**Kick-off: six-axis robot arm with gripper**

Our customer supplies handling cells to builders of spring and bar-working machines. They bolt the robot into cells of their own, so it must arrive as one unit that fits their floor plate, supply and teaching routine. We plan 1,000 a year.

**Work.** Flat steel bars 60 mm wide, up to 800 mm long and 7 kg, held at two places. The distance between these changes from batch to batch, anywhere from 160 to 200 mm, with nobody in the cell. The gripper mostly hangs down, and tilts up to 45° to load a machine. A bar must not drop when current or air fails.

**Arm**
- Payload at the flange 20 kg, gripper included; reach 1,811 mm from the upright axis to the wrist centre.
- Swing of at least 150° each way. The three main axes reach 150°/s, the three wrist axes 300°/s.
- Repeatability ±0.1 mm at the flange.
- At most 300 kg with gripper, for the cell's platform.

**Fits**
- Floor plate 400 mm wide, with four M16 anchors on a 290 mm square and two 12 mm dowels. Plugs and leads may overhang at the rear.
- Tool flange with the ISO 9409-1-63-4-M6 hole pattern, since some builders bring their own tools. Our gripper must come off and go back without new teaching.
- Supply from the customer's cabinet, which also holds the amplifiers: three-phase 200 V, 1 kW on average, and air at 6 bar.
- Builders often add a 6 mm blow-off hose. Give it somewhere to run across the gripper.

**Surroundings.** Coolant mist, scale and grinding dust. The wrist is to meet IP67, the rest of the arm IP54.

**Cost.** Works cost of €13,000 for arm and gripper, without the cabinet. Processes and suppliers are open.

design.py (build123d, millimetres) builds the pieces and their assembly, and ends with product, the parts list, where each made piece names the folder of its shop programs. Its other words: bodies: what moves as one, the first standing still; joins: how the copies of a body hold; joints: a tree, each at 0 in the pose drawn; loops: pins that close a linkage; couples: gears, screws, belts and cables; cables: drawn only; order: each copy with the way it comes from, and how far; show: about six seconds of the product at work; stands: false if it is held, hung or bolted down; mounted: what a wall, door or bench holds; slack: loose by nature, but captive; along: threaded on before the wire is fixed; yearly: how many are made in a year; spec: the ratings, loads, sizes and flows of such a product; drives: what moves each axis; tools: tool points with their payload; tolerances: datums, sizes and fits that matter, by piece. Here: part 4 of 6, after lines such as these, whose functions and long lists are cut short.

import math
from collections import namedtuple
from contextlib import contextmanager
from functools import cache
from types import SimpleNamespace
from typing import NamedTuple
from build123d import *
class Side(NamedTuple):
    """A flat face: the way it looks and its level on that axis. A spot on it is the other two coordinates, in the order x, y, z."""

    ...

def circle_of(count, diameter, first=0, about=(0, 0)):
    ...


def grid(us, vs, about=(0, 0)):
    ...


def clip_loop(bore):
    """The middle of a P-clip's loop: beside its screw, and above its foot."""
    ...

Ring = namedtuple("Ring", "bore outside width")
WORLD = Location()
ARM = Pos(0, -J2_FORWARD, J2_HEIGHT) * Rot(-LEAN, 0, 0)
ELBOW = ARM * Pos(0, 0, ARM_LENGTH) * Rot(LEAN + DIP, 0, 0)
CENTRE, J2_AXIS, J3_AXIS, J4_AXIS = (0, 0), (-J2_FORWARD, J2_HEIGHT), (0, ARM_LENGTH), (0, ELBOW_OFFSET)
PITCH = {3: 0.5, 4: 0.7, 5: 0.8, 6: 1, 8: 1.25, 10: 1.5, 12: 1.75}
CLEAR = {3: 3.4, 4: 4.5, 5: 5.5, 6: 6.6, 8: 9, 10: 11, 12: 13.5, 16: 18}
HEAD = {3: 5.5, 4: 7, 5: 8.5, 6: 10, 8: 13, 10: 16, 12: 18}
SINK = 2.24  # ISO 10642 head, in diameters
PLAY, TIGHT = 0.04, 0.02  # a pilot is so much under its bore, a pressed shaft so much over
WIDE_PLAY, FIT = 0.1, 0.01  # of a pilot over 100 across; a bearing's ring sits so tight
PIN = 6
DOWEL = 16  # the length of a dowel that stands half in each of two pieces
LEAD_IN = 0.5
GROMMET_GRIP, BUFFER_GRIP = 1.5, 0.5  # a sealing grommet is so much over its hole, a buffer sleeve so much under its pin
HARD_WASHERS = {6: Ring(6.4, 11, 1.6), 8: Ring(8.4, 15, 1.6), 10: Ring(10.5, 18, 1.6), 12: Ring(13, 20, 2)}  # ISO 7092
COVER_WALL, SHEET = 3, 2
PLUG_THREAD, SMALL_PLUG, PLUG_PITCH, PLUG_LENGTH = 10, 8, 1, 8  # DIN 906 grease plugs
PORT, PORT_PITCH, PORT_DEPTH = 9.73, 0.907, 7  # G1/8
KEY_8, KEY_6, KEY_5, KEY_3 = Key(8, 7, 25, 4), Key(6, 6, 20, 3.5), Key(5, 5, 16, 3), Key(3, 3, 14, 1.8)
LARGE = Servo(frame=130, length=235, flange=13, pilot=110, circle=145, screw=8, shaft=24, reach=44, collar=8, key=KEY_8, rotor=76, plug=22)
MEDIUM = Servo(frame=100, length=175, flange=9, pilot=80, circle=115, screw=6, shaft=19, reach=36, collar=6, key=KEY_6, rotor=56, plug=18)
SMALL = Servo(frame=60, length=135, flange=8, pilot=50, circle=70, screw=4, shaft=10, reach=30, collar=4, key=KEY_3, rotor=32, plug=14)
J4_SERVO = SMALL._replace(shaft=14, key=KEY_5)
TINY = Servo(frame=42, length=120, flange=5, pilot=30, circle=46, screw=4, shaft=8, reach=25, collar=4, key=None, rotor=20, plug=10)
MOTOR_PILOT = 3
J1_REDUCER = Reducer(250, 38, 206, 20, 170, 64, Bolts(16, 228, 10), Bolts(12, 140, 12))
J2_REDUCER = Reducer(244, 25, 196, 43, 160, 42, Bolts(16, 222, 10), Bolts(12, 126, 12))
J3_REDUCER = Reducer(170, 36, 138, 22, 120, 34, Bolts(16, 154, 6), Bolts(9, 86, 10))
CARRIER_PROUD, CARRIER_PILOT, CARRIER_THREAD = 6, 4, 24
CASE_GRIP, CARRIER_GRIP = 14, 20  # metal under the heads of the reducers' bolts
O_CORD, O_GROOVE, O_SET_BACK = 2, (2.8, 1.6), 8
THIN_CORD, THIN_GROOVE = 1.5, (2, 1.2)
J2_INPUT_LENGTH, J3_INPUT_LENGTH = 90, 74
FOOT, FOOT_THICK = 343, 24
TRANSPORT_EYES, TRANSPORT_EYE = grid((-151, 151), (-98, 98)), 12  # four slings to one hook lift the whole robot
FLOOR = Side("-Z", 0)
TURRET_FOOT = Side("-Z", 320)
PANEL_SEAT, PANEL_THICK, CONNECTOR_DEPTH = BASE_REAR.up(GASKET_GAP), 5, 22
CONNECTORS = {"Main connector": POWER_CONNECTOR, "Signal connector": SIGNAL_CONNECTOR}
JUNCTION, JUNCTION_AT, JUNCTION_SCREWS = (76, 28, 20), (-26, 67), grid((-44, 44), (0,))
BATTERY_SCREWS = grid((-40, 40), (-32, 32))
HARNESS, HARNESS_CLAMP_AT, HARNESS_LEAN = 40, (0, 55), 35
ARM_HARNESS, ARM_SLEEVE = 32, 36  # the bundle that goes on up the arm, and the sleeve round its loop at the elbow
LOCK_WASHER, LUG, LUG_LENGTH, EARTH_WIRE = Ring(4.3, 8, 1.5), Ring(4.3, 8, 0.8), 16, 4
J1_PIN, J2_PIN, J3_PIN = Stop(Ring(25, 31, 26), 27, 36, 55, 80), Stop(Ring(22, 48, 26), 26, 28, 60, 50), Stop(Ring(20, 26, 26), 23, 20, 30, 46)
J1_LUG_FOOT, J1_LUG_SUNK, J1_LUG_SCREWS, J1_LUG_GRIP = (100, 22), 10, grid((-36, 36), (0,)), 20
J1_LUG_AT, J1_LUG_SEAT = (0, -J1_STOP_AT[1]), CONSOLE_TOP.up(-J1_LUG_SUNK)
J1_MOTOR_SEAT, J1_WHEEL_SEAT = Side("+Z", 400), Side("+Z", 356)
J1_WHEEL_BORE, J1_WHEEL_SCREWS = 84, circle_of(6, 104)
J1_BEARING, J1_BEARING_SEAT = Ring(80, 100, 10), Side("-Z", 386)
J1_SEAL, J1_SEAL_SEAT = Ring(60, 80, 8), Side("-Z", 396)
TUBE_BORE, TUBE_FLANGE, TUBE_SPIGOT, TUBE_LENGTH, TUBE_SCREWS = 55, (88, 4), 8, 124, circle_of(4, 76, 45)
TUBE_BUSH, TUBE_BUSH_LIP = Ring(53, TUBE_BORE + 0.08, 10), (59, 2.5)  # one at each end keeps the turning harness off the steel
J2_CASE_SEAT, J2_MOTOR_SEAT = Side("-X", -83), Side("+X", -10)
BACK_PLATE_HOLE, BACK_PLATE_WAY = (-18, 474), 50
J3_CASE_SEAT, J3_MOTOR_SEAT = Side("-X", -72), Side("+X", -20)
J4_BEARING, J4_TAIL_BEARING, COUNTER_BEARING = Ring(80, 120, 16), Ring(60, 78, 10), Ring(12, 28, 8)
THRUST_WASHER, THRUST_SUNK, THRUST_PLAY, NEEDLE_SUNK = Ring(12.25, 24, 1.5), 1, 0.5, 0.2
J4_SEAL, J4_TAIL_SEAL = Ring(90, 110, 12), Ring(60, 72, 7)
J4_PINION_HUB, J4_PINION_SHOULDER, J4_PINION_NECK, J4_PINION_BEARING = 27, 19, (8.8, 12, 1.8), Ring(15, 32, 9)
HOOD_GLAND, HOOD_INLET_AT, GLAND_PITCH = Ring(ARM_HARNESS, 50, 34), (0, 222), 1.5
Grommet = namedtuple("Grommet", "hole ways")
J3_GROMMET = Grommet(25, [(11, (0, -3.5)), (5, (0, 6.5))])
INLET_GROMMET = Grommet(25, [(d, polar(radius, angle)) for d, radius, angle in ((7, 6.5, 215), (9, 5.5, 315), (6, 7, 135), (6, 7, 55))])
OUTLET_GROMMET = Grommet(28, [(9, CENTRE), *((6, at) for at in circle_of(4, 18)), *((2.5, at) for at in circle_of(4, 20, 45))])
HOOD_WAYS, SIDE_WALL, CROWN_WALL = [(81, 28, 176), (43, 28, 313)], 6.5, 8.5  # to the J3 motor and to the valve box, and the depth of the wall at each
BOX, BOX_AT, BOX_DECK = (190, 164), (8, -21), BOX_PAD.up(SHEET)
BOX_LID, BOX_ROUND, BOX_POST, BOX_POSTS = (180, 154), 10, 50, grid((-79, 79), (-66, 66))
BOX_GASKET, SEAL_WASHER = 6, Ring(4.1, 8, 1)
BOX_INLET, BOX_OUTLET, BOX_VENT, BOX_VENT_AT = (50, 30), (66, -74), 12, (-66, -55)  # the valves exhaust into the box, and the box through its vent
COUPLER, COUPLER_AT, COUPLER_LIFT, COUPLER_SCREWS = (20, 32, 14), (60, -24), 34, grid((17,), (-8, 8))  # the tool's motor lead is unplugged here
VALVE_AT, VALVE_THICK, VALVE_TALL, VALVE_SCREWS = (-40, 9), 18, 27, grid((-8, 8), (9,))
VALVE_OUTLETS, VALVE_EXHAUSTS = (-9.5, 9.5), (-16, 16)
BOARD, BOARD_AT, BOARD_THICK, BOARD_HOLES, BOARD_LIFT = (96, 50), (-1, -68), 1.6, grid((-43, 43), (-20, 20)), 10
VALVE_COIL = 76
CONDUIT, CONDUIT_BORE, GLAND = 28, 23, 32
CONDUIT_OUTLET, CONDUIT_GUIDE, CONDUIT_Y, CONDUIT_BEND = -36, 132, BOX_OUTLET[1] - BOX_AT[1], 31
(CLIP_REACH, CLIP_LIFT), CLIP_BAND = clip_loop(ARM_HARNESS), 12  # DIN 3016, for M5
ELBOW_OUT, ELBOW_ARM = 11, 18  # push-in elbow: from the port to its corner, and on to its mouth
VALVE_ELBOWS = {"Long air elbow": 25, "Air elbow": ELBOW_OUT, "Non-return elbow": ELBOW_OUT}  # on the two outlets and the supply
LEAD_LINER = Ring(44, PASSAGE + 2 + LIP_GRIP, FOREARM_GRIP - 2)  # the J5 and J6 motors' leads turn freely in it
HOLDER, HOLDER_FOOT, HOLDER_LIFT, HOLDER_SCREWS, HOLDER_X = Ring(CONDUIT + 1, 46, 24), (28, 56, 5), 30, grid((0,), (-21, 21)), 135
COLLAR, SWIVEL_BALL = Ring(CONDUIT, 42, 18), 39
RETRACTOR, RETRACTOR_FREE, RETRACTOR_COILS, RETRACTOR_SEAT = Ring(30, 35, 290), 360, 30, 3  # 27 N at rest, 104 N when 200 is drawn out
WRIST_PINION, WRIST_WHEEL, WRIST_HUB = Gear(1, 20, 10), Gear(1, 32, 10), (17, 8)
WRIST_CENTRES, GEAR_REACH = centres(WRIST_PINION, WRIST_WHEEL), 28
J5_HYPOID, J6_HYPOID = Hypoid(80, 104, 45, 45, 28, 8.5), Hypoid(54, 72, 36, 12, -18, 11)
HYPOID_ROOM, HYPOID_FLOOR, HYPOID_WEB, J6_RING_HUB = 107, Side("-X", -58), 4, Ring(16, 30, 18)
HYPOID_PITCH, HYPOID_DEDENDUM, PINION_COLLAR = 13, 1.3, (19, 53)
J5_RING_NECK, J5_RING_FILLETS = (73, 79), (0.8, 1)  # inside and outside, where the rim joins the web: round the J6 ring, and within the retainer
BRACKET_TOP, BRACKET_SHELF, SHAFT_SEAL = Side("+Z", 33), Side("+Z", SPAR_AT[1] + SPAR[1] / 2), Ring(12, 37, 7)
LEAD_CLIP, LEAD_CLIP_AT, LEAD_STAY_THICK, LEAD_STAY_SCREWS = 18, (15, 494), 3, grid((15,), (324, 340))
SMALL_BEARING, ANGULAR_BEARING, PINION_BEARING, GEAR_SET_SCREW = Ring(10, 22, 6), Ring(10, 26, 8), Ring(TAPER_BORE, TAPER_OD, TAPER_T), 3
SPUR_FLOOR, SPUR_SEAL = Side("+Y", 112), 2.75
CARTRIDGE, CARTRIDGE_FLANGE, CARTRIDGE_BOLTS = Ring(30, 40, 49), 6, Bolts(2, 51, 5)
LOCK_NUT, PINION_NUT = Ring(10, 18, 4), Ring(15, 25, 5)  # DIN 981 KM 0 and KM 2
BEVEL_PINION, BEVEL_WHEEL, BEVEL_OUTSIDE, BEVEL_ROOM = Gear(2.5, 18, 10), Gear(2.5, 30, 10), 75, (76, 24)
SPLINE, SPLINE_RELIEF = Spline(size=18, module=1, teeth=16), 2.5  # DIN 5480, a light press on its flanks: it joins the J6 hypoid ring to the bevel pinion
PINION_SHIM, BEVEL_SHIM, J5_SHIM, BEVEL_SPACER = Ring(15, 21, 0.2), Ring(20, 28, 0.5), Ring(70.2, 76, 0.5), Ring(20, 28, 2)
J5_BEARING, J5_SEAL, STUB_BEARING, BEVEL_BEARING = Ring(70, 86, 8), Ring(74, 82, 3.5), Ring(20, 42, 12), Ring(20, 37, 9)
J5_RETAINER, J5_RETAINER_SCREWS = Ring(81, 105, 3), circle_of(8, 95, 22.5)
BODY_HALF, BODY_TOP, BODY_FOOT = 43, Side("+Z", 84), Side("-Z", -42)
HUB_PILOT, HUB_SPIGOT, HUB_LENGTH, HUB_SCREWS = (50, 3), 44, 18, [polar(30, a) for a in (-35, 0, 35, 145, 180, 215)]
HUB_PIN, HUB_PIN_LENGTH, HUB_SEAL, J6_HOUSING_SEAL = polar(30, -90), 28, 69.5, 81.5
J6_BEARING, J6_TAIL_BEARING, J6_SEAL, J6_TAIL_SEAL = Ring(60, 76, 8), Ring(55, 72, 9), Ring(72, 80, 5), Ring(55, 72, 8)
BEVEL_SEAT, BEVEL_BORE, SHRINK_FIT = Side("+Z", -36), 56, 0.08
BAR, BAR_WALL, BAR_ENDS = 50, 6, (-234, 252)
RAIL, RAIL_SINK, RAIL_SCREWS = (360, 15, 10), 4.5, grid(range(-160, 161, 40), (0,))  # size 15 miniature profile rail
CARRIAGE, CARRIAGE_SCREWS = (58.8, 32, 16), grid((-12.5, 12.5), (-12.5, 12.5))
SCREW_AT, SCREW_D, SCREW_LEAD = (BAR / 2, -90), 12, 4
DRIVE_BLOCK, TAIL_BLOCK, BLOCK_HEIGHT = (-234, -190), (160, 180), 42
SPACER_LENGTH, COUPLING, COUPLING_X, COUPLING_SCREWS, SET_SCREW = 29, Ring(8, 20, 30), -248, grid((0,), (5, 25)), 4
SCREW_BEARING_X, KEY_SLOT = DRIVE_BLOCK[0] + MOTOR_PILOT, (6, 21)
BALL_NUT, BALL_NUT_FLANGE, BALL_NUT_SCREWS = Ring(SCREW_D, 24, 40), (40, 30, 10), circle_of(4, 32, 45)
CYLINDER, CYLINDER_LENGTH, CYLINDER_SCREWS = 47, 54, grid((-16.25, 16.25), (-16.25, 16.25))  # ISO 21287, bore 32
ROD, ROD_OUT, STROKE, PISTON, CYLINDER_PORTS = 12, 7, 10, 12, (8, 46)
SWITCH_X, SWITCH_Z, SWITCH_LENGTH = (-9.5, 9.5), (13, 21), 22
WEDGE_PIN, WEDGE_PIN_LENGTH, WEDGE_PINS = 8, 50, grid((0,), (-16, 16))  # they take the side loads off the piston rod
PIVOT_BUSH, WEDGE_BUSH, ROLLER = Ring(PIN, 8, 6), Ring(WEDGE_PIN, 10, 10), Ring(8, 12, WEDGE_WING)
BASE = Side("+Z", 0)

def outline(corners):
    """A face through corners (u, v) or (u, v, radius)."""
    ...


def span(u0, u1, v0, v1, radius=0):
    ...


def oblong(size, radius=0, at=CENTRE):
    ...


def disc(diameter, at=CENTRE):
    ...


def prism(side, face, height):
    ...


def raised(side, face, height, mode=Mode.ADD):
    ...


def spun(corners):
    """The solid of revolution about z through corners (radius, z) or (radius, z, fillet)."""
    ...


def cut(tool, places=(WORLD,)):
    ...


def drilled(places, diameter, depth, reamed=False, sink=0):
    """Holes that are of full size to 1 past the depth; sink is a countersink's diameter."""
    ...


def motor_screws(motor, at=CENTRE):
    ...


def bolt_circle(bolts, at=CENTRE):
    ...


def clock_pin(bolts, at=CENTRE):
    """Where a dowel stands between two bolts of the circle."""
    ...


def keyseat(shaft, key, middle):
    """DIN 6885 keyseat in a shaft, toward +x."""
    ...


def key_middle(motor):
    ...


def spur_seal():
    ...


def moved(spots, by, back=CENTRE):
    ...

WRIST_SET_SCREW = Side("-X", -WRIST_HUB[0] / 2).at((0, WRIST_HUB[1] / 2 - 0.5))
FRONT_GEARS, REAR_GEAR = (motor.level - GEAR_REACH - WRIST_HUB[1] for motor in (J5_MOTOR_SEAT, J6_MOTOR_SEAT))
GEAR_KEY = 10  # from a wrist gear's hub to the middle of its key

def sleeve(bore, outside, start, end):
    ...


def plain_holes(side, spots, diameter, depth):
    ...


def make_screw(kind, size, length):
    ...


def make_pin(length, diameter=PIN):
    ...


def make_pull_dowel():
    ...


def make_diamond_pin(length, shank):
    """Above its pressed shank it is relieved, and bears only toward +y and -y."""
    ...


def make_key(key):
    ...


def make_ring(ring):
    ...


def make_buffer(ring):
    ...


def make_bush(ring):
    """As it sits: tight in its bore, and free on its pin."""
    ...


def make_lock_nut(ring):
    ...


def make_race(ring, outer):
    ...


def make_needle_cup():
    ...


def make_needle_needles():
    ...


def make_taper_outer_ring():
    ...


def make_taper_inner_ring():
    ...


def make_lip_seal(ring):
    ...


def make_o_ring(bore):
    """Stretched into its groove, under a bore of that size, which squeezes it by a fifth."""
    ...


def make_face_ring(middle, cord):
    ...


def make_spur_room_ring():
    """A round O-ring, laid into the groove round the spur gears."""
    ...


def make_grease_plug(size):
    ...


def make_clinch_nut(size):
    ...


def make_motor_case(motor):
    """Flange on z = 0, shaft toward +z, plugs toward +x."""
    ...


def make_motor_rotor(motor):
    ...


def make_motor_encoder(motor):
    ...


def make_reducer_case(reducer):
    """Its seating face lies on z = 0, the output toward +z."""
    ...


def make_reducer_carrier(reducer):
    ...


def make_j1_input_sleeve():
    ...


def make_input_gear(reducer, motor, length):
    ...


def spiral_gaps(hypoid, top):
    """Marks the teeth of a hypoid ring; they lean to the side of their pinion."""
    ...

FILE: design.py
def make_j5_hypoid_ring():
    inside, outside, top, back = J5_HYPOID.inside / 2, J5_HYPOID.outside / 2, J5_HYPOID.height, J5_RETAINER.width + 0.5
    recess, neck = (d / 2 for d in J5_RING_NECK)
    with BuildPart() as ring:
        add(spun([(HUB_SPIGOT / 2, J5_SHIM.width), (neck, J5_SHIM.width), (neck, back, J5_RING_FILLETS[1]), (outside, back), (outside, top), (inside, top), (inside, 7), (recess, 7),
                  (recess, HYPOID_WEB, J5_RING_FILLETS[0]), (HUB_SPIGOT / 2, HYPOID_WEB)]))
        spiral_gaps(J5_HYPOID, top)
        drilled(BASE.up(HYPOID_WEB).all(HUB_SCREWS), CLEAR[5], HYPOID_WEB, sink=5 * SINK)
        plain_holes(BASE.up(HYPOID_WEB), [HUB_PIN], PIN, HYPOID_WEB)
    return ring.part


def spline_section(top, tight=0):
    """The spline's teeth up to that diameter, so much thicker than the hub's gaps."""
    middle, root = SPLINE.size - 1.1 * SPLINE.module, SPLINE.size - 2.4 * SPLINE.module
    flank = [(d / 2, (math.pi * middle / SPLINE.teeth / 2 + tight - (d - middle) * math.tan(math.radians(30))) / 2) for d in (root, top)]
    tooth = [(r, -half) for r, half in flank] + flank[::-1]
    return outline([tuple(Vector(corner).rotate(Axis.Z, 360 * k / SPLINE.teeth))[:2] for k in range(SPLINE.teeth) for corner in tooth])


def make_j6_hypoid_ring():
    hub, top = J6_RING_HUB, J6_HYPOID.height - HYPOID_FLOOR.level - BODY_HALF - HUB_LENGTH
    inside, outside = J6_HYPOID.inside / 2, J6_HYPOID.outside / 2
    with BuildPart() as ring:
        add(spun([(hub.bore / 2, 0), (11.8, 0), (11.8, 1.5), (outside, 1.5), (outside, top), (inside, top), (inside, 5), (hub.outside / 2, 5), (hub.outside / 2, hub.width), (hub.bore / 2, hub.width)]))
        spiral_gaps(J6_HYPOID, top)
        raised(BASE, spline_section(SPLINE.size + 0.2), hub.width, Mode.SUBTRACT)
    return ring.part


CARTRIDGE_BACK = SPUR_FLOOR.up(CARTRIDGE_FLANGE)
PINION_THREAD = FRONT_GEARS - CARTRIDGE_BACK.level + 1


def make_hypoid_pinion(hypoid):
    """Its journal ends in the M15 thread of the lock nut, which passes over the gear's seat of 10."""
    start, end = (math.sqrt((d / 2) ** 2 - hypoid.offset**2) for d in (hypoid.inside, hypoid.outside + 6))
    pitch, root, journal, tail = (HYPOID_PITCH - WIDE_PLAY) / 2, HYPOID_PITCH / 2 - HYPOID_DEDENDUM, PINION_BEARING.bore / 2, SMALL.shaft / 2
    collar, front, back = PINION_COLLAR[0] / 2, PINION_COLLAR[1], CARTRIDGE_BACK.level - CARTRIDGE.width - PINION_SHIM.width
    ridges = [p for k in range(4) for z in [start + k * (end - start) / 4] for p in ((root, z), (pitch, z + 0.5), (pitch, z + 2.3), (root, z + 2.8))]
    with BuildPart() as pinion:
        add(spun([(0, start), *ridges, (root, end), (journal, end + 2), (journal, front - 2), (collar, front), (collar, back), (journal + FIT / 2, back),
                  (journal + FIT / 2, FRONT_GEARS - PINION_THREAD - 1), (journal, FRONT_GEARS - PINION_THREAD), (journal, FRONT_GEARS), (tail, FRONT_GEARS), (tail, FRONT_GEARS + 19), (0, FRONT_GEARS + 19)]))
        keyseat(SMALL.shaft, KEY_3, FRONT_GEARS + GEAR_KEY)
    return pinion.part


def bevel(gear, mate, back):
    """A bevel gear whose pitch cone has its apex at the origin and opens toward +z; back is the rest of its half section."""
    heel, m = Vector(gear.module * gear.teeth / 2, 0, gear.module * mate.teeth / 2), gear.module
    toe, out = 1 - gear.width / heel.length, Vector(heel.Z, 0, -heel.X).normalized()
    flank = [heel + out * (high * m) + Vector(0, half * m, 0) for high, half in ((-1.3, -0.95), (0, -0.68), (0.8, -0.3), (0.8, 0.3), (0, 0.68), (-1.3, 0.95))]
    tooth, root = Solid.make_loft([Wire.make_polygon([p * f for p in flank]) for f in (toe + 0.002, 0.998)], True), heel - out * (1.1 * m)
    add(spun([(root.X * toe, root.Z * toe), (root.X, root.Z), *back, (back[-1][0], root.Z * toe)]))
    add([Rot(0, 0, 360 * k / gear.teeth) * tooth for k in range(gear.teeth)])


BEVEL_END = BODY_HALF + HUB_LENGTH + J6_RING_HUB.width - 0.5


def make_bevel_pinion():
    shoulder, step, r, core = BODY_HALF - HUB_PILOT[1], BODY_HALF + HUB_LENGTH - 0.1, BEVEL_BEARING.bore / 2, J6_RING_HUB.bore / 2 - 0.25
    with BuildPart() as pinion:
        bevel(BEVEL_PINION, BEVEL_WHEEL, [(19, 39.3), (11.8, 39.3), (11.8, shoulder), (r, shoulder), (r, step), (core, step, 0.2), (core, BEVEL_END), (0, BEVEL_END)])
        raised(BASE.up(BEVEL_END), spline_section(SPLINE.size - 0.2, TIGHT), step + SPLINE_RELIEF - BEVEL_END)
        plain_holes(BASE.up(BEVEL_END), [CENTRE], 6, 14)
    return pinion.part


def make_bevel_wheel():
    with BuildPart() as wheel:
        bevel(BEVEL_WHEEL, BEVEL_PINION, [(35, -BEVEL_SEAT.level), (0, -BEVEL_SEAT.level)])
        add(sleeve(BEVEL_BORE, BEVEL_OUTSIDE, 0, -BEVEL_SEAT.level), mode=Mode.INTERSECT)
    return wheel.part


def make_eye_bolt(size):
    eye, wire = 1.6 * size + 1, 0.4 * size
    with BuildPart() as bolt:
        add(spun([(0, -1.7 * size), (size / 2, -1.7 * size), (size / 2, 0), (1.2 * size, 0), (1.1 * size, 0.6 * size), (0, 0.6 * size)]))
        with Locations((0, 0, eye + 1.2 * wire)):
            Torus(eye, wire, rotation=(90, 0, 0))
    return bolt.part


def make_connector(kind):
    with BuildPart() as connector:
        raised(BASE, oblong((kind.length + 20, 43), 4), 4)
        raised(BASE, oblong((kind.length, 43), 4), 28)
        raised(BASE.up(28), oblong((kind.length - 12, 31), 2), -12, Mode.SUBTRACT)
        raised(BASE, oblong((kind.cut_out[0] - 2, kind.cut_out[1] - 2), 2), -CONNECTOR_DEPTH)
        for x in (20 - kind.length / 2, kind.length / 2 - 20):  # pegs for the hood's latches
            raised(Side("+Y", 21), disc(7, (x, 18)), 6)
            raised(Side("-Y", -21), disc(7, (x, 18)), 6)
        plain_holes(BASE.up(4), kind.screws, CLEAR[4], 4)
    return connector.part


def make_junction_block():
    long, wide, high = JUNCTION
    with BuildPart() as block:
        raised(BASE, oblong((long, wide), 2), high)
        raised(BASE, oblong((2 * JUNCTION_SCREWS[1][0] + 10, 12), 3), 4)
        plain_holes(BASE.up(4), JUNCTION_SCREWS, CLEAR[4], 4)
    return block.part

def make_battery_box():
    with BuildPart() as box:
        raised(BASE, oblong((112, 55), 5), 33)
        fillet(box.edges().group_by(Axis.Z)[-1], 3)
        raised(BASE, oblong((96, 74), 5), 4)
        raised(BASE, disc(9), -8)
        plain_holes(BASE.up(4), BATTERY_SCREWS, CLEAR[4], 4)
    return box.part


def make_tube_bush():
    """Its rounded lip lies on z = 0."""
    (bore, outside, long), (lip, high) = TUBE_BUSH, TUBE_BUSH_LIP
    with BuildPart() as bush:
        add(spun([(bore / 2, -long), (outside / 2 - LEAD_IN, -long), (outside / 2, 1 - long), (outside / 2, 0), (lip / 2, 0), (lip / 2, high), (bore / 2, high, high)]))
    return bush.part


def make_grommet(bore, hole, wall):
    r, lip = hole / 2, hole / 2 + 2.5
    return spun([(bore / 2, -wall - 2), (lip - 1.5, -wall - 2), (lip - 1, -wall), (r, -wall), (r, 0), (lip, 0), (lip, 3, 1.5), (bore / 2, 3)])


def make_sealing_grommet(kind, wall):
    with BuildPart() as grommet:
        add(make_grommet(0, kind.hole + GROMMET_GRIP, wall))
        for diameter, at in kind.ways:
            plain_holes(BASE.up(3), [at], diameter, wall + 5)
    return grommet.part


def hexagon(flats):
    return outline(circle_of(6, flats / math.cos(math.pi / 6)))


def make_hood_gland():
    bore, size, high = HOOD_GLAND
    with BuildPart() as fitting:
        add(spun([(0, -14), (size / 2, -14), (size / 2, high, 6), (0, high)]))
        raised(BASE, hexagon(size + 5), 6)
        raised(BASE.up(12), hexagon(size + 5), 14)
        cut(sleeve(0, bore, -14, high))
    return fitting.part


def make_gland_nut(size):
    with BuildPart() as nut:
        raised(BASE, hexagon(size + 5), 5)
        cut(sleeve(0, size, 0, 5))
    return nut.part


def make_conduit_elbow():
    """Its thread points down, and its mouth, which grips the conduit, toward -y."""
    rise, bend = CONDUIT_GUIDE - BOX[0] / 2 - CONDUIT_BEND, CONDUIT_BEND
    with BuildPart() as elbow:
        add(sleeve(CONDUIT_BORE, GLAND, -8, 0))
        add(sleeve(CONDUIT_BORE, GLAND + 4, 0, rise))
        revolve(BASE.up(rise).plane * (disc(CONDUIT + 1) - disc(CONDUIT_BORE)).faces()[0], Axis((0, -bend, rise), (1, 0, 0)), 90)
        add(Side("-Y", -bend).at((0, rise + bend)) * spun([(CONDUIT_BORE / 2, 0), (GLAND / 2 + 1, 0), (GLAND / 2 + 1, 9), (CONDUIT / 2, 9), (CONDUIT / 2, 1), (CONDUIT_BORE / 2, 1)]))
    return elbow.part


HOLDER_EYE = Side("+Y", 0).at((0, HOLDER_LIFT))


def make_conduit_holder(swivel):
    """An eye on a foot. A guide's bore lets the conduit slide and seats the spring; a swivel's holds a ball."""
    half = HOLDER.width / 2
    with BuildPart() as holder:
        raised(BASE, oblong(HOLDER_FOOT[:2], 4), HOLDER_FOOT[2])
        raised(BASE, oblong((HOLDER_FOOT[0], HOLDER.width)), HOLDER_LIFT)
        add(HOLDER_EYE * sleeve(0, HOLDER.outside, -half, half))
        cut(sleeve(0, SWIVEL_BALL - 4 if swivel else HOLDER.bore, -half, half), [HOLDER_EYE])
        cut(Solid.make_sphere(SWIVEL_BALL / 2 + 0.05) if swivel else sleeve(0, RETRACTOR.outside + 0.4, half - RETRACTOR_SEAT, half), [HOLDER_EYE])
        plain_holes(BASE.up(HOLDER_FOOT[2]), HOLDER_SCREWS, CLEAR[5], HOLDER_FOOT[2])
    return holder.part


def make_swivel_ball():
    with BuildPart() as ball:
        Sphere(SWIVEL_BALL / 2)
        cut(sleeve(0, CONDUIT, -SWIVEL_BALL, SWIVEL_BALL))
    return ball.part


def make_conduit_collar():
    with BuildPart() as collar:
        add(make_ring(COLLAR))
        cut(sleeve(0, RETRACTOR.outside + 0.4, 0, RETRACTOR_SEAT))
    return collar.part


def make_lead_coupler(plug):
    """The socket, on its foot, or the plug that is latched into it from -y."""
    wide, long, high = COUPLER
    with BuildPart() as half:
        raised(Side("-Y" if plug else "+Y", 0), oblong((wide - 2 * plug, high - 2 * plug), 2, (0, COUPLER_LIFT)), long / 2)
        if not plug:
            raised(BASE, span(-wide / 2 + 2, wide / 2 - 2, 2, 12), COUPLER_LIFT)
            raised(BASE, span(-wide / 2, COUPLER_SCREWS[0][0] + 5, -13, 13, 2), 2)
            plain_holes(BASE.up(2), COUPLER_SCREWS, CLEAR[3], 2)
    return half.part


def make_air_inlet():
    with BuildPart() as union:
        add(sleeve(6, 14, -16, 14))
        raised(BASE, outline(circle_of(6, 19.6)), 5)
        cut(sleeve(0, 6, -16, 14))
    return union.part


def make_air_inlet_nut():
    with BuildPart() as nut:
        raised(BASE, outline(circle_of(6, 19.6)), 4)
        cut(sleeve(0, 14, 0, 4))
    return nut.part


def make_p_clip(bore):
    """Its screw stands on the origin, and the loop lies toward +x."""
    loop, side = clip_loop(bore), Side("+Y", -CLIP_BAND / 2)
    with BuildPart() as clip:
        raised(BASE, span(-5.5, loop[0], -CLIP_BAND / 2, CLIP_BAND / 2), 2)
        raised(side, disc(bore + 2, loop), CLIP_BAND)
        raised(side, disc(bore, loop), CLIP_BAND, Mode.SUBTRACT)
        plain_holes(BASE.up(2), [CENTRE], CLEAR[5], 2)
    return clip.part


def make_earth_lug():
    """Its barrel looks toward +x."""
    mouth, wire = Side("+X", LUG_LENGTH), (0, LUG.width + EARTH_WIRE / 2 + 0.1)
    with BuildPart() as lug:
        raised(BASE, disc(LUG.outside), LUG.width)
        raised(BASE, span(0, LUG_LENGTH, -2, 2), LUG.width)
        raised(mouth, disc(EARTH_WIRE + 2 * LUG.width, wire), -8)
        raised(mouth, disc(EARTH_WIRE, wire), -8, Mode.SUBTRACT)
        plain_holes(BASE.up(LUG.width), [CENTRE], LUG.bore, LUG.width)
    return lug.part


VALVE_PORTS = [*Side("-Y", -VALVE_TALL / 2).all(grid(VALVE_OUTLETS, (VALVE_THICK / 2,))), Side("+Y", VALVE_TALL / 2).at((0, VALVE_THICK / 2))]
EXHAUST_PORTS = Side("+Y", VALVE_TALL / 2).all(grid(VALVE_EXHAUSTS, (VALVE_THICK / 2,)))
AIR_PORTS = [Side("-Y", -CYLINDER / 2).at((0, z), turn) for z, turn in zip(CYLINDER_PORTS, (30, 90))]


def make_valve():
    with BuildPart() as valve:
        raised(BASE, span(-35, 42, -VALVE_TALL / 2, VALVE_TALL / 2, 2), VALVE_THICK)
        raised(BASE.up(1), span(40, VALVE_COIL, -13, 13, 3), VALVE_THICK - 2)
        cut(sleeve(0, PORT, -PORT_DEPTH, 0), VALVE_PORTS + EXHAUST_PORTS)
        plain_holes(BASE.up(VALVE_THICK), VALVE_SCREWS, CLEAR[3], VALVE_THICK)
    return valve.part


def make_air_elbow(out):
    with BuildPart() as elbow:
        add(spun([(0, 1.5 - PORT_DEPTH), (PORT / 2, 1.5 - PORT_DEPTH), (PORT / 2, 0), (6.5, 0), (6.5, out + 6.5, 3), (0, out + 6.5)]))
        raised(Side("+X", 0), disc(10.5, (0, out)), ELBOW_ARM)
        raised(Side("+X", -1), disc(6, (0, out)), ELBOW_ARM + 1, Mode.SUBTRACT)
        cut(sleeve(0, 4, -PORT_DEPTH, out))
    return elbow.part


def make_silencer():
    with BuildPart() as silencer:
        raised(BASE, outline(circle_of(6, 15, 30)), 4)
        add(sleeve(0, PORT, 1.5 - PORT_DEPTH, 5))
        cut(sleeve(0, 6, -PORT_DEPTH, 3))
    return silencer.part


def make_standoff(size, length):
    with BuildPart() as standoff:
        raised(BASE, hexagon(HEAD[size]), length)
        add(sleeve(0, size, -size - 1, 0))
        plain_holes(BASE.up(length), [CENTRE], size, size + 4)
    return standoff.part


def make_cylinder_barrel():
    """Its front face lies on z = 0, and the rod points down."""
    with BuildPart() as body:
        raised(BASE, oblong((CYLINDER, CYLINDER), 5), CYLINDER_LENGTH)
        for x in SWITCH_X:
            raised(BASE, oblong((4, 8), 0, (x, -CYLINDER / 2)), CYLINDER_LENGTH, Mode.SUBTRACT)
        cut(spun([(0, 0), (ROD / 2 + 0.05, 0), (ROD / 2 + 0.05, 16), (16, 16), (16, 16 + PISTON + STROKE), (0, 16 + PISTON + STROKE)]))
        cut(sleeve(0, PORT, -PORT_DEPTH, 0), AIR_PORTS)
        plain_holes(BASE.up(CYLINDER_LENGTH), CYLINDER_SCREWS, 5.3, CYLINDER_LENGTH)
    return body.part


def make_cylinder_piston():
    end = -ROD_OUT - STROKE
    with BuildPart() as piston:
        add(spun([(0, end), (ROD / 2, end), (ROD / 2, 16), (15.95, 16), (15.95, 16 + PISTON), (0, 16 + PISTON)]))
        plain_holes(Side("-Z", end), [CENTRE], 8, 14)
    return piston.part


def make_piston_switch():
    return prism(BASE, span(-2, 2, 0, 4), SWITCH_LENGTH)


def rail_section(play=0):
    half, top = RAIL[1] / 2 + play, RAIL[2] + play
    side = [(half, 0), (half, 5.5), (half - 1.2, 6.7), (half, 7.9), (half, top)]
    return outline(side + [(-y, z) for y, z in side[::-1]])


def make_rail():
    with BuildPart() as rail:
        raised(Side("+X", -RAIL[0] / 2), rail_section(), RAIL[0])
        plain_holes(BASE.up(RAIL[2]), RAIL_SCREWS, 3.5, RAIL[2])
        plain_holes(BASE.up(RAIL[2]), RAIL_SCREWS, 6, RAIL_SINK)
    return rail.part


def make_carriage():
    with BuildPart() as carriage:
        raised(BASE.up(4), oblong(CARRIAGE[:2], 1), CARRIAGE[2] - 4)
        raised(Side("+X", -RAIL[0] / 2), rail_section(0.04), RAIL[0], Mode.SUBTRACT)
        plain_holes(BASE.up(CARRIAGE[2]), CARRIAGE_SCREWS, 3, 4)
    return carriage.part


def make_ball_screw():
    r, journal, end = SCREW_D / 2, SMALL_BEARING.bore / 2, COUPLING_X - 13
    steps = [(TINY.shaft / 2, end, SCREW_BEARING_X - 8), (journal, SCREW_BEARING_X - 8, DRIVE_BLOCK[1]), (r, DRIVE_BLOCK[1], TAIL_BLOCK[0]), (journal, TAIL_BLOCK[0], TAIL_BLOCK[0] + SMALL_BEARING.width)]
    return spun([(0, end), *[p for radius, a, b in steps for p in ((radius, a), (radius, b))], (0, steps[-1][2])])


def make_ball_nut():
    """Its flange lies under z = 0."""
    flange, flats, thick = BALL_NUT_FLANGE
    with BuildPart() as nut:
        raised(BASE, disc(flange).intersect(oblong((flange + 2, flats))).faces()[0], -thick)
        raised(BASE, disc(BALL_NUT.outside - PLAY), BALL_NUT.width - thick)
        cut(sleeve(0, SCREW_D + 0.1, -thick, BALL_NUT.width))
        plain_holes(BASE, BALL_NUT_SCREWS, CLEAR[4], thick)
    return nut.part


COUPLING_SIDE = Side("-X", -COUPLING.outside / 2)


def make_coupling():
    r, bore, long = COUPLING.outside / 2, COUPLING.bore / 2, COUPLING.width
    with BuildPart() as coupling:
        add(spun([(bore, 0), (r, 0), (r, 10), (r - 2, 10), (r - 2, long - 10), (r, long - 10), (r, long), (bore, long)]))
        plain_holes(COUPLING_SIDE, COUPLING_SCREWS, SET_SCREW, r)
    return coupling.part


def make_bar_plug():
    with BuildPart() as plug:
        raised(BASE, oblong((BAR, BAR - 7), 2), 3)
        raised(BASE, oblong((BAR - 2 * BAR_WALL + 0.08,) * 2, 2), -10)
        raised(BASE, oblong((BAR - 2 * BAR_WALL - 5,) * 2, 2), -10, Mode.SUBTRACT)
    return plug.part


# ================================================================ pieces
YELLOW, YELLOW_PLASTIC, GREY, CREAM = "#f2c80f paint", "#f2c80f plastic", "#a8a79c paint", "#e2dcc8 paint"
IRON, CAST, ALLOY, SHEET_STEEL = "cast iron", "aluminium A356", "aluminium 6061-T6", "steel DC01"
GEAR_STEEL, SHAFT_STEEL, C45, S355 = "case-hardening steel 16MnCr5", "alloy steel 42CrMo4", "steel C45", "structural steel S355"
FREE_STEEL, STAINLESS, CHROME_STEEL, BEARING_STEEL = "free-cutting steel 11SMnPb30", "stainless steel 304", "stainless steel 420", "bearing steel 100Cr6"
MADE = {
    (IRON, "#26282a paint"): ["Base"],
    (IRON, YELLOW): ["Turret"],
    # The aluminium castings that carry load go out to a heat treater, and are machined in the T6 temper.
    (CAST, YELLOW): ["Lower arm", "Elbow casing", "Gear lid", "Elbow hood", "Forearm", "Wrist fork", "Wrist body"],
    ("ABS", YELLOW_PLASTIC): ["Shoulder cover", "Elbow cover"],
    (SHEET_STEEL, YELLOW): ["Back plate", "Channel cover", "Shoulder cap", "Elbow cap", "Forearm cover"],
    (S355, GREY): ["Box saddle"],
    (S355, "blackened steel"): ["J1 stop block", "J2 stop pin", "Stop pin"],
    ("ABS V0", "#a8a79c plastic"): ["Box lid"],
    (SHEET_STEEL, "bright steel"): ["J5 hub shim", "J5 ring shim"],
    ("rubber NBR", "black rubber"): ["Panel gasket", "Hatch gasket", "Finger pad"],
    ("foam", "black rubber"): ["Hood gasket", "Box gasket"],
    (SHEET_STEEL, "zinc steel"): ["Connector panel", "Harness bracket", "Riser bracket", "Conduit bracket", "Lead stay", "J5 retainer"],
    (GEAR_STEEL, "ground steel"): ["J1 centre gear", "J1 pinion", "J4 gear", "J4 countershaft", "J4 counter wheel", "J4 pinion", "Wrist pinion", "Wrist wheel"],
    (BEARING_STEEL, "ground steel"): ["Cam roller"],
    (SHAFT_STEEL, "bright steel"): ["J4 spindle", "J6 drive shaft", "J5 hub", "J5 stub"],
    (SHAFT_STEEL, "blackened steel"): ["Tool flange", "Wedge", "Finger", "J1 stop pin"],
    ("spring steel", "blackened steel"): ["Retractor spring"],
    (C45, "bright steel"): ["Cable tube", "Pinion cartridge", "J6 clamp ring", "J6 ring nut"],
    (FREE_STEEL, "zinc steel"): ["Pillar"],
    (CHROME_STEEL, "stainless steel"): ["Finger lever"],
    (STAINLESS, "stainless steel"): ["Hose guide"],
    (ALLOY, YELLOW): ["J4 retainer", "Motor plate", "Gear cheek cover", "Bearing cheek cap"],
    (ALLOY, "black anodised"): ["J6 housing", "Crossbar", "Drive block", "Tail block", "Coupling housing", "Nut housing"],
    (ALLOY, "aluminium"): ["Motor spar", "Motor bracket", "Tool adapter", "Top plate", "End plate", "Left slide plate", "Right slide plate", "Cylinder deck", "Left pivot plate", "Right pivot plate"],
    (ALLOY, CREAM): ["Unit post"],
    ("FR4", "green plastic"): ["Valve board"],
}
PIECES, MAKERS = {}, {}
for (material, finish), names in MADE.items():
    for name in names:
        folder = name.lower().replace(" ", "_")
        PIECES[name], MAKERS[name] = {"folder": folder, "material": material, "finish": finish}, (globals()["make_" + folder],)
PIECES["Motor adapter"], MAKERS["Motor adapter"] = {**PIECES["Coupling housing"], "finish": "aluminium"}, MAKERS["Coupling housing"]


def buy(name, sold_as, maker, finish="grey steel", grams=None, threads=(), material="steel", **more):
    PIECES[name], MAKERS[name] = {"bought": sold_as, "finish": finish, "material": material, **more}, maker
    PIECES[name].update({word: value for word, value in (("grams", grams), ("threads", list(threads))) if value})


def thread(places, size, depth, male=False, pitch=None):
    return [{"male": male, "d": size, "pitch": pitch or PITCH[size], "from": list(p.position), "to": list((p * Pos(0, 0, -depth)).position)} for p in places]


for name, motor, sold_as, grams in (
    ("Main motor", LARGE, "AC servo motor 130 mm, 200 V, 3 kW, 11 N m, 32 N m peak, 5000 rpm, with 24 V brake 16 N m, thermal protector and absolute encoder", 11000),
    ("Elbow motor", MEDIUM, "AC servo motor 100 mm, 200 V, 1.5 kW, 4.8 N m, 14 N m peak, 5000 rpm, with 24 V brake 8 N m, thermal protector and absolute encoder", 5600),
    ("Roll motor", J4_SERVO, "AC servo motor 60 mm, shaft 14, 200 V, 400 W, 1.27 N m, 3.8 N m peak, 5000 rpm, with 24 V brake 1.3 N m, thermal protector and absolute encoder", 1700),
    ("Wrist motor", SMALL, "AC servo motor 60 mm, shaft 10, 200 V, 400 W, 1.27 N m, 3.8 N m peak, 5000 rpm, with 24 V brake 1.3 N m, thermal protector and absolute encoder", 1700),
    ("Spread motor", TINY, "AC servo motor 42 mm, 200 V, 100 W, 0.32 N m, 0.95 N m peak, 5000 rpm, with 24 V brake 0.32 N m, thermal protector and absolute encoder", 700),
):
    tip_thread = thread([Pos(0, 0, motor.reach)], motor.screw, 2.5 * motor.screw) if motor.frame > SMALL.frame else ()
    buy(name + " stator", sold_as, (make_motor_case, motor), "black paint", 0.72 * grams)
    buy(name + " rotor", sold_as, (make_motor_rotor, motor), "bright steel", 0.25 * grams, tip_thread)
    buy(name + " encoder", sold_as, (make_motor_encoder, motor), "black plastic" if motor is TINY else "#c0281e plastic", 0.03 * grams, material="PA6")

for axis, reducer, sold_as, grams, input_gear in (
    ("J1", J1_REDUCER, "hollow cycloidal reducer size 100C, 36.75:1, 980 N m, with main bearings for 2450 N m and oil seal", 19500, (make_j1_input_sleeve,)),
    ("J2", J2_REDUCER, "cycloidal reducer size 160N, 156:1, 1600 N m, with main bearings for 4000 N m and oil seal", 19000, (make_input_gear, J2_REDUCER, LARGE, J2_INPUT_LENGTH)),
    ("J3", J3_REDUCER, "cycloidal reducer size 170, 141:1, 495 N m, with main bearings for 2000 N m and oil seal", 8500, (make_input_gear, J3_REDUCER, MEDIUM, J3_INPUT_LENGTH)),
):
    output = BASE.up(reducer.flange + CARRIER_PROUD)
    holes = thread(output.all(bolt_circle(reducer.carrier_bolts)), reducer.carrier_bolts.size, CARRIER_THREAD) + thread(output.all(TUBE_SCREWS if axis == "J1" else []), 5, 12)
    buy(axis + " reducer case", sold_as, (make_reducer_case, reducer), "blackened steel", 0.45 * grams)
    buy(axis + " reducer carrier", sold_as, (make_reducer_carrier, reducer), "blackened steel", 0.52 * grams, holes)
    buy(axis + " reducer input gear", sold_as, input_gear, "ground steel", None, thread(J1_WHEEL_SEAT.all(J1_WHEEL_SCREWS if axis == "J1" else []), 5, 8))

for name, kind, ring in (
    ("Centre gear bearing", "deep groove ball bearing 61816, 80 x 100 x 10, 13 kN", J1_BEARING),
    ("J4 bearing", "crossed roller bearing 80 x 120 x 16, split outer ring, 42.1 kN", J4_BEARING),
    ("J4 tail bearing", "deep groove ball bearing 61812, 60 x 78 x 10, 11.9 kN", J4_TAIL_BEARING),
    ("Countershaft bearing", "deep groove ball bearing 6001, 12 x 28 x 8", COUNTER_BEARING),
    ("J4 pinion bearing", "deep groove ball bearing 6002, 15 x 32 x 9, 5.85 kN", J4_PINION_BEARING),
    ("J5 bearing", "crossed roller bearing 70 x 86 x 8, split outer ring, 9.8 kN", J5_BEARING),
    ("Stub bearing", "sealed deep groove ball bearing 6004-2RS, 20 x 42 x 12", STUB_BEARING),
    ("Bevel bearing", "angular contact ball bearing 7904, 20 x 37 x 9, 7 kN", BEVEL_BEARING),
    ("J6 bearing", "crossed roller bearing 60 x 76 x 8, split outer ring, 8.7 kN", J6_BEARING),
    ("J6 tail bearing", "deep groove ball bearing 61811, 55 x 72 x 9, 9 kN", J6_TAIL_BEARING),
    ("Shaft bearing", "sealed deep groove ball bearing 6900-2RS, 10 x 22 x 6", SMALL_BEARING),
    ("Angular bearing", "angular contact ball bearing 7000, 10 x 26 x 8, 5.3 kN", ANGULAR_BEARING),
):
    buy(name + " outer ring", kind, (make_race, ring, True), "ground steel", material="bearing steel")
    buy(name + " inner ring", kind, (make_race, ring, False), "ground steel", material="bearing steel")
for name, maker, grams, material in (("cup", make_needle_cup, 2.86, "case-hardened sheet steel"), ("needles", make_needle_needles, 2.34, "bearing steel 100Cr6 needles in a steel cage")):
    buy("Needle bearing " + name, "closed needle bearing BK1210, 12 x 16 x 10", (maker,), "bright steel", grams, material=material)
buy("Thrust washer", "composite thrust washer 12 x 24 x 1.5, lined with bronze and PTFE", (make_ring, THRUST_WASHER), "bright steel")
for name, maker, grams in (("outer", make_taper_outer_ring, 16), ("inner", make_taper_inner_ring, 34)):
    buy(f"Pinion bearing {name} ring", "taper roller bearing 30202, 15 x 35 x 11.75", (maker,), "ground steel", grams, material="bearing steel 100Cr6")

for name, ring in (("J1", J1_SEAL), ("J4", J4_SEAL), ("J4 tail", J4_TAIL_SEAL), ("J5", J5_SEAL), ("J6", J6_SEAL), ("J6 tail", J6_TAIL_SEAL), ("Drive shaft", SHAFT_SEAL)):
    kind = "thin section" if ring in (J5_SEAL, J6_SEAL) else "type A"
    buy(name + " lip seal", "rotary shaft seal {} x {} x {}, {}, nbr".format(*ring, kind), (make_lip_seal, ring), "black rubber", material="rubber NBR")
for name, bore in (("J1", J1_REDUCER.pilot), ("J2", J2_REDUCER.pilot), ("J3", J3_REDUCER.pilot), ("Tube", J1_REDUCER.bore), ("Cheek", HYPOID_ROOM)):
    buy(name + " O-ring", f"nitrile O-ring {bore - (6 if bore > 100 else 4)} x {O_CORD}", (make_o_ring, bore), "black rubber", material="rubber NBR")
buy("Spur room O-ring", f"nitrile O-ring {round(spur_seal().outer_wire().length / math.pi - THIN_CORD)} x {THIN_CORD}", (make_spur_room_ring,), "black rubber", material="rubber NBR")
for name, ring in (("Pinion shim", PINION_SHIM), ("Bevel shim", BEVEL_SHIM), ("Bevel spacer", BEVEL_SPACER)):
    buy(name, "shim washer DIN 988, {} x {} x {}".format(*ring), (make_ring, ring), "bright steel")
for size, ring in HARD_WASHERS.items():
    buy(f"Hard washer M{size}", f"small washer ISO 7092 M{size}, 300 HV", (make_ring, ring), "blackened steel")
for key in (KEY_8, KEY_6, KEY_5, KEY_3):
    buy("Key {}x{}x{}".format(*key), "parallel key DIN 6885 A {} x {} x {}".format(*key), (make_key, key), "bright steel")
for axis, hypoid, ring in (("J5", J5_HYPOID, make_j5_hypoid_ring), ("J6", J6_HYPOID, make_j6_hypoid_ring)):
    sold_as = f"hypoid reducer set {hypoid.ratio}:1, ring and pinion lapped as a pair, 60 HRC"
    buy(axis + " hypoid ring", sold_as, (ring,), "ground steel")
    buy(axis + " hypoid pinion", sold_as, (make_hypoid_pinion, hypoid), "ground steel", threads=thread([Pos(0, 0, FRONT_GEARS)], PINION_NUT.bore, PINION_THREAD, True, 1))
BEVEL_SET = f"bevel reducer set {BEVEL_PINION.teeth}:{BEVEL_WHEEL.teeth}, module {BEVEL_WHEEL.module}, face {BEVEL_WHEEL.width}, bore and splined shank ground, lapped as a pair, 60 HRC"
BALL_SCREW = f"ball screw {SCREW_D} x {SCREW_LEAD}, right and left hand, with two nuts, 8.8 kN"
PROFILE_RAIL = f"profile rail and carriage miniature 15, long, {RAIL[0]} long, 6.37 kN"
AIR_CYLINDER = "compact air cylinder 32 x 10, inside thread M8, with two 24 V piston switches fitted"
buy("J6 bevel pinion", BEVEL_SET, (make_bevel_pinion,), "ground steel", threads=thread([Pos(0, 0, BEVEL_END)], 6, 14))
buy("J6 bevel wheel", BEVEL_SET, (make_bevel_wheel,), "ground steel")
for number, nut, pitch in ((0, LOCK_NUT, 0.75), (2, PINION_NUT, 1)):
    buy(f"Lock nut M{nut.bore} with thread lock", f"slotted lock nut KM {number}, M{nut.bore} x {pitch}", (make_lock_nut, nut), threads=thread([Pos(0, 0, nut.width)], nut.bore, nut.width, pitch=pitch))
buy("Pull dowel", f"hardened dowel pin {PIN} m6 x {HUB_PIN_LENGTH} with a tapped end, steel, ISO 8735", (make_pull_dowel,), "ground steel")
buy("Wedge pin", f"hardened dowel pin {WEDGE_PIN} m6 x {WEDGE_PIN_LENGTH}, steel, ISO 8734", (make_pin, WEDGE_PIN_LENGTH, WEDGE_PIN), "ground steel")
for name, ring in (("Pivot bush", PIVOT_BUSH), ("Wedge bush", WEDGE_BUSH)):
    buy(name, "wrapped composite bush {} x {} x {}, lined with bronze and PTFE, runs dry".format(*ring), (make_bush, ring), "bright steel")
buy("End washer M8", "large washer DIN 440 M8", (make_ring, Ring(9, 28, 3)), "zinc steel")
buy("End washer M6", "large washer DIN 440 M6", (make_ring, Ring(6.6, 22, 2)), "zinc steel")
for name, size in (("Grease plug", PLUG_THREAD), ("Small grease plug", SMALL_PLUG)):
    buy(name, f"taper screw plug DIN 906 M{size} x {PLUG_PITCH}", (make_grease_plug, size), "zinc steel", threads=thread([WORLD], size, PLUG_LENGTH, True, PLUG_PITCH))
for name, stop in (("J1 stop buffer", J1_PIN), ("J2 stop buffer", J2_PIN), ("Stop buffer", J3_PIN)):
    ring = stop.sleeve._replace(bore=stop.sleeve.bore - BUFFER_GRIP)
    buy(name, "urethane buffer sleeve {} x {} x {}, 95 Shore A".format(*ring), (make_buffer, ring), "black rubber", material="TPU")
buy("Lifting eye", "eye bolt DIN 580 M10", (make_eye_bolt, 10), "zinc steel", threads=thread([WORLD], 10, 17, True))
buy("Transport eye", f"eye bolt DIN 580 M{TRANSPORT_EYE}", (make_eye_bolt, TRANSPORT_EYE), "zinc steel", threads=thread([WORLD], TRANSPORT_EYE, 20, True))
buy("Tool eye", "eye bolt DIN 580 M6", (make_eye_bolt, 6), "zinc steel", threads=thread([WORLD], 6, 10, True))
for name, sold_as, grams in (("Main connector", "size 24 B, keyed, six modules: 6 x 70 A, 3 x 40 A, 12 x 10 A, 25 x 4 A and earth", 380), ("Signal connector", "size 10 B, keyed, 42 x 10 A and earth", 210)):
    buy(name, "heavy-duty bulkhead connector " + sold_as, (make_connector, CONNECTORS[name]), "grey paint", grams, material="aluminium")
buy("Junction block", "distribution terminal block, three commoned rows of ten push-in ways, to 4 mm2, 32 A", (make_junction_block,), "grey plastic", 60, material="PA6")
buy("Battery box", "encoder battery box with screw lid and four 1.5 V C cells", (make_battery_box,), "black plastic", 340, material="ABS")
buy("Air inlet", "push-in bulkhead union 6 mm, M14 x 1", (make_air_inlet,), "nickel", 20, thread([WORLD], 14, 16, True, 1), "brass")
buy("Air inlet nut", "thin nut M14 x 1", (make_air_inlet_nut,), "nickel", 4, thread([Pos(0, 0, 4)], 14, 4, pitch=1), "brass")
buy("Grommet", "rubber grommet 28 in 32", (make_grommet, CONDUIT, GLAND, SHEET), "black rubber", material="rubber")
buy("Back plate grommet", f"rubber grommet {BACK_PLATE_WAY - 4} in {BACK_PLATE_WAY}", (make_grommet, BACK_PLATE_WAY - 4, BACK_PLATE_WAY, SHEET), "black rubber", material="rubber")
buy("Hood gland", "split cable gland M50 x 1.5 with strain relief and face seal, IP67, clamps 27 to 35", (make_hood_gland,), "black plastic", 70, thread([WORLD], HOOD_GLAND.outside, 14, True, GLAND_PITCH), "PA6")
buy("Conduit elbow", "90 degree conduit fitting M32 x 1.5 for conduit 23 x 28", (make_conduit_elbow,), "black plastic", 30, thread([WORLD], GLAND, 8, True, GLAND_PITCH), "PA6")
SWIVEL = f"ball swivel holder for the end of a conduit {CONDUIT_BORE} x {CONDUIT}, turns freely"
buy("Conduit guide", f"sliding holder for conduit {CONDUIT_BORE} x {CONDUIT}, with a spring seat", (make_conduit_holder, False), "black plastic", material="PA6")
buy("Conduit collar", f"split clamping collar for conduit {CONDUIT_BORE} x {CONDUIT}, with a spring seat", (make_conduit_collar,), "black plastic", material="PA6")
buy("Swivel holder", SWIVEL, (make_conduit_holder, True), "black plastic", material="PA6")
buy("Swivel ball", SWIVEL, (make_swivel_ball,), "black plastic", material="PA6")
for size in (HOOD_GLAND.outside, GLAND):
    buy(f"Gland nut M{size}", f"gland lock nut M{size} x {GLAND_PITCH}", (make_gland_nut, size), "black plastic", None, thread([Pos(0, 0, 5)], size, 5, pitch=GLAND_PITCH), "PA6")
for name in ("socket", "plug"):
    buy("Tool lead " + name, "keyed, latched plug and socket on a foot, 12 contacts, 250 V 5 A", (make_lead_coupler, name == "plug"), "black plastic", 10, material="PBT-GF30 V0")
for name, kind, wall in (("J3 lead", J3_GROMMET, SIDE_WALL), ("Crown", INLET_GROMMET, CROWN_WALL), ("Box inlet", INLET_GROMMET, SHEET), ("Box outlet", OUTLET_GROMMET, SHEET)):
    sold_as = f"slit sealing grommet, IP65, for a hole of {kind.hole} in a wall of {wall}, ways " + ", ".join(str(d) for d, _ in kind.ways)
    buy(name + " grommet", sold_as, (make_sealing_grommet, kind, wall), "black rubber", material="rubber NBR")
buy("Box vent", f"push-in umbrella vent for a hole of {BOX_VENT}, opens outward at 10 mbar", (make_sealing_grommet, Grommet(BOX_VENT, []), SHEET), "black rubber", material="rubber NBR")
buy("Tube bush", f"open ribbed cable bush for the end of a tube {J1_SEAL.bore} x {(J1_SEAL.bore - TUBE_BORE) / 2}", (make_tube_bush,), "black plastic", material="HDPE")
buy("Lead grommet", "open rubber grommet 44 in 52, 12 long", (make_ring, LEAD_LINER), "black rubber", material="rubber NBR")
for name, bore, grams in (("Base cable clamp", HARNESS, 24), ("Harness clip", ARM_HARNESS, 20), ("Lead clip", LEAD_CLIP, 12)):
    buy(name, f"rubber-lined P-clip {bore} x {CLIP_BAND}", (make_p_clip, bore), "black rubber", grams)
buy("Earth lug", "crimp ring terminal M4, DIN 46234, tinned", (make_earth_lug,), "nickel", material="copper")
buy("Lock washer", "serrated lock washer M4, DIN 6798 A", (make_ring, LOCK_WASHER), "zinc steel")

buy("Solenoid valve", "pneumatic solenoid valve 5/2, G1/8, 24 V DC 3 W, spring return", (make_valve,), "aluminium", 130, thread(VALVE_PORTS + EXHAUST_PORTS, PORT, PORT_DEPTH, pitch=PORT_PITCH), "aluminium")
for name, out in VALVE_ELBOWS.items():
    buy(name, f"push-in {name.lower()} G1/8 for 6 mm hose", (make_air_elbow, out), "nickel", out + 1, thread([WORLD], PORT, PORT_DEPTH - 1.5, True, PORT_PITCH), "brass")
buy("Silencer", "flat sintered silencer G1/8", (make_silencer,), "brass", 5, thread([WORLD], PORT, PORT_DEPTH - 1.5, True, PORT_PITCH), "brass")
for name, size, length, grams in (("Standoff", 3, BOARD_LIFT, 2), ("Lid standoff", 4, BOX_POST, 17)):
    buy(name, f"hexagon standoff M{size} x {length}, male and female", (make_standoff, size, length), "brass", grams, thread([WORLD], size, size + 1, True) + thread([Pos(0, 0, length)], size, size + 4), "brass")
buy("Sealing washer", "bonded sealing washer M4, {} x {} x {}".format(*SEAL_WASHER), (make_ring, SEAL_WASHER), "zinc steel")
buy("Air cylinder barrel", AIR_CYLINDER, (make_cylinder_barrel,), "grey steel", 240, thread(AIR_PORTS, PORT, PORT_DEPTH, pitch=PORT_PITCH), "aluminium")
buy("Air cylinder piston", AIR_CYLINDER, (make_cylinder_piston,), "stainless steel", 45, thread([Side("-Z", -ROD_OUT - STROKE).at()], 8, 14))
buy("Piston switch", AIR_CYLINDER, (make_piston_switch,), "black plastic", 3, material="PA6")
buy("Profile rail", PROFILE_RAIL, (make_rail,), "blackened steel", 380)
buy("Rail carriage", PROFILE_RAIL, (make_carriage,), "ground steel", 92, thread(BASE.up(CARRIAGE[2]).all(CARRIAGE_SCREWS), 3, 4))
buy("Ball screw", BALL_SCREW, (make_ball_screw,), "blackened steel", 360, thread([Pos(0, 0, SCREW_BEARING_X)], LOCK_NUT.bore, 8, True, 0.75))
buy("Ball nut", BALL_SCREW, (make_ball_nut,), "blackened steel", 120)
buy("Shaft coupling", "bellows coupling 20 x 30, bores 8, for set screws", (make_coupling,), "aluminium", 18, thread(COUPLING_SIDE.all(COUPLING_SCREWS), SET_SCREW, 6.5), "aluminium")
buy("Bar plug", "ribbed tube plug for 50 x 50 x 6", (make_bar_plug,), "black plastic", 10, material="HDPE")

# ================================================================ assembly, in order
PLACES, BODIES, JOINS, STEPS = {}, {"base": []}, [], [[]]


def axis_of(place):
    return list((place * Pos(0, 0, 1)).position - place.position)


def flipped(place):
    return place * Rot(180, 0, 0)


def copy_of(piece, body, place):
    PLACES.setdefault(piece, []).append(place)
    name = f"{piece}-{len(PLACES[piece])}"
    BODIES.setdefault(body, []).append(name)
    return name


def step(names, way, travel):
    STEPS[-1].append({"put": list(names), "from": axis_of(way), "travel": travel})


def put(piece, body, place, way=None, travel=80, into=None, join="press"):
    """One copy. It comes from the +z of its place, or of way."""
    name = copy_of(piece, body, place)
    step([name], place if way is None else way, travel)
    if into:
        JOINS.append([name, into, join])
    return name


@contextmanager
def group(name, way=None, travel=None, path=None):
    STEPS.append([])
    yield
    steps = STEPS.pop()
    STEPS[-1].append({"group": name, "steps": steps})
    if path:
        STEPS[-1].append({"put": ["@" + name], "path": path})
    else:
        step(["@" + name], way, travel)


def screws(body, places, size, length, kind="Cap", travel=None, locked=True):
    piece, standard = f"{kind} screw M{size}x{length}" + " with thread lock" * locked, {"Cap": 4762, "Button": 7380, "Countersunk": 10642, "Set": 4026}[kind]
    PIECES[piece], MAKERS[piece] = {"bought": f"ISO{standard} M{size}x{length}", "finish": "blackened steel"}, (make_screw, kind, size, length)
    step([copy_of(piece, body, place) for place in places], places[0], travel or length + 10)


def on(frame, side, spots):
    return [frame * place for place in side.all(spots)]


def washed_screws(body, places, size, length, travel=None):
    """Hard washers spread the heads' load on aluminium."""
    step([copy_of(f"Hard washer M{size}", body, place) for place in places], places[0], travel or length + 10)
    screws(body, [place * Pos(0, 0, HARD_WASHERS[size].width) for place in places], size, length, travel=travel)


def clinch_nuts(body, places, size, into):
    piece = f"Clinch nut M{size}"
    PIECES[piece], MAKERS[piece] = {"bought": f"CLINCH M{size}", "finish": "zinc steel"}, (make_clinch_nut, size)
    for place in places:
        put(piece, body, place, travel=20, into=into)


def face_ring(body, face, middle, cord=THIN_CORD):
    """An O-ring in a groove that is open toward the +z of face, where the next piece presses it."""
    piece, depth = f"O-ring {middle - cord:g}x{cord}", (THIN_GROOVE if cord == THIN_CORD else O_GROOVE)[1]
    buy(piece, f"nitrile O-ring {middle - cord:g} x {cord}", (make_face_ring, middle, cord), "black rubber", material="rubber NBR")
    put(piece, body, face * Pos(0, 0, -depth / 2))


def motor_ring(motor, case, body):
    face_ring(body, flipped(case * Pos(0, 0, MOTOR_PILOT)), motor.pilot - O_CORD, O_CORD)


def dowels(body, places, length, into, travel=40):
    piece = f"Dowel pin {PIN}x{length}"
    buy(piece, f"hardened dowel pin {PIN} m6 x {length}, steel, ISO 8734", (make_pin, length), "ground steel")
    return [put(piece, body, place, travel=travel, into=into) for place in places]


def diamond_pin(body, place, into, length=DOWEL, sunk=DOWEL / 2):
    """It is relieved along the x of its place, toward the pilot or round pin that it works with."""
    piece = f"Diamond pin {PIN}x{length}"
    buy(piece, f"diamond dowel pin {PIN} x {length}, shank m6, hardened and ground", (make_diamond_pin, length, sunk), "ground steel")
    put(piece, body, place * Pos(0, 0, -sunk), travel=40, into=into)


def locating_pins(body, frame, side, spots, length, sunk, into):
    """A round pin, and a diamond pin that is relieved toward it."""
    (u0, v0), (u1, v1) = spots
    dowels(body, [frame * side.up(-sunk).at(spots[0])], length, into)
    diamond_pin(body, frame * side.at(spots[1], math.degrees(math.atan2(v1 - v0, u1 - u0))), into, length, sunk)


def stop_pin(name, kind, body, place, into=None):
    with group(name, place, 70):
        put(kind + " pin", body, place, into=into)
        put(kind + " buffer", body, place)  # it stretches over the head


def bearing(name, place, fixed, turning, way=None, housing=None, shaft=None, travel=80):
    outer, inner = copy_of(name + " outer ring", fixed, place), copy_of(name + " inner ring", turning, place)
    step([outer, inner], place if way is None else way, travel)
    JOINS.extend([ring, mate, "press"] for ring, mate in ((outer, housing), (inner, shaft)) if mate)


def key_in(shaft, body, place, diameter, key, middle):
    put("Key {}x{}x{}".format(*key), body, place * Pos(diameter / 2 - key.sunk, 0, middle), place * Rot(0, 90, 0), 80, shaft)


def servo(name, motor, case, rotor, fixed, turning):
    parts = [copy_of(name + " stator", fixed, case), copy_of(name + " encoder", fixed, case), copy_of(name + " rotor", turning, rotor)]
    step(parts, flipped(case), 80)
    if motor.key:
        key_in(parts[2], turning, rotor, motor.shaft, motor.key, key_middle(motor))


def motor_bolts(motor, case, body, length):
    screws(body, on(case, BASE.back(motor.flange), motor_screws(motor)), motor.screw, length)


def reducer_unit(axis, reducer, place, output, case_body, carrier_body):
    case, carrier = copy_of(axis + " reducer case", case_body, place), copy_of(axis + " reducer carrier", carrier_body, output)
    step([case, carrier], place, 80)
    dowels(case_body, [place * BASE.back().up(-DOWEL / 2).at(clock_pin(reducer.case_bolts))], DOWEL, case)
    dowels(carrier_body, [output * BASE.up(reducer.flange + CARRIER_PROUD - DOWEL / 2).at(clock_pin(reducer.carrier_bolts))], DOWEL, carrier)
    put(axis + " O-ring", case_body, place * Pos(0, 0, -O_SET_BACK), flipped(place))


def case_bolts(reducer, place, body):
    screws(body, on(place, BASE.up(CASE_GRIP), bolt_circle(reducer.case_bolts)), reducer.case_bolts.size, 30, travel=60)


def carrier_bolts(reducer, place, body, fasten=washed_screws):
    fasten(body, on(place, BASE.up(reducer.flange + CARRIER_PROUD + CARRIER_GRIP), bolt_circle(reducer.carrier_bolts)), reducer.carrier_bolts.size, 40, travel=120)


def meshing(turn, gear, mate, toward):
    """The angle at which the mate stands, seen in that direction from a gear that stands at turn."""
    return toward + 180 + 180 / mate.teeth - (turn - toward) * gear.teeth / mate.teeth


def keyed_gear(piece, body, place, way=None):
    put(piece, body, place, way, 40)
    screws(body, [place * WRIST_SET_SCREW * Pos(0, 0, -0.5)], GEAR_SET_SCREW, 3, "Set", 6)


def wrist_motor(axis, case, rotor):
    motor_ring(SMALL, case, "forearm")
    with group(axis + " motor", flipped(case), 210):
        servo("Wrist motor", SMALL, case, rotor, "forearm", axis + " rotor")
        keyed_gear("Wrist pinion", axis + " rotor", rotor * Pos(0, 0, GEAR_REACH - WRIST_HUB[1] - WRIST_PINION.width))
    motor_bolts(SMALL, case, "forearm", 16)


# ---- base, turret and J1
UP, DOWN, RIGHT, LEFT, REAR, FRONT = (Side(way, 0).at() for way in ("+Z", "-Z", "+X", "-X", "+Y", "-Y"))
J1_PLACE, J2_PLACE, J3_PLACE = TURRET_FOOT.at(), J2_CASE_SEAT.at(J2_AXIS), ELBOW * J3_CASE_SEAT.at()
J2_OUTPUT, J3_OUTPUT = ARM * J2_CASE_SEAT.at(), ARM * J3_CASE_SEAT.at(J3_AXIS)
put("Base", "base", WORLD)
for place in FLOOR.back(FOOT_THICK - 2).all(TRANSPORT_EYES):
    put("Transport eye", "base", place, travel=30)
put("J1 stop block", "base", J1_LUG_SEAT.at(J1_LUG_AT))
screws("base", J1_LUG_SEAT.up(J1_LUG_GRIP).all(moved(J1_LUG_SCREWS, J1_LUG_AT)), 12, 45)
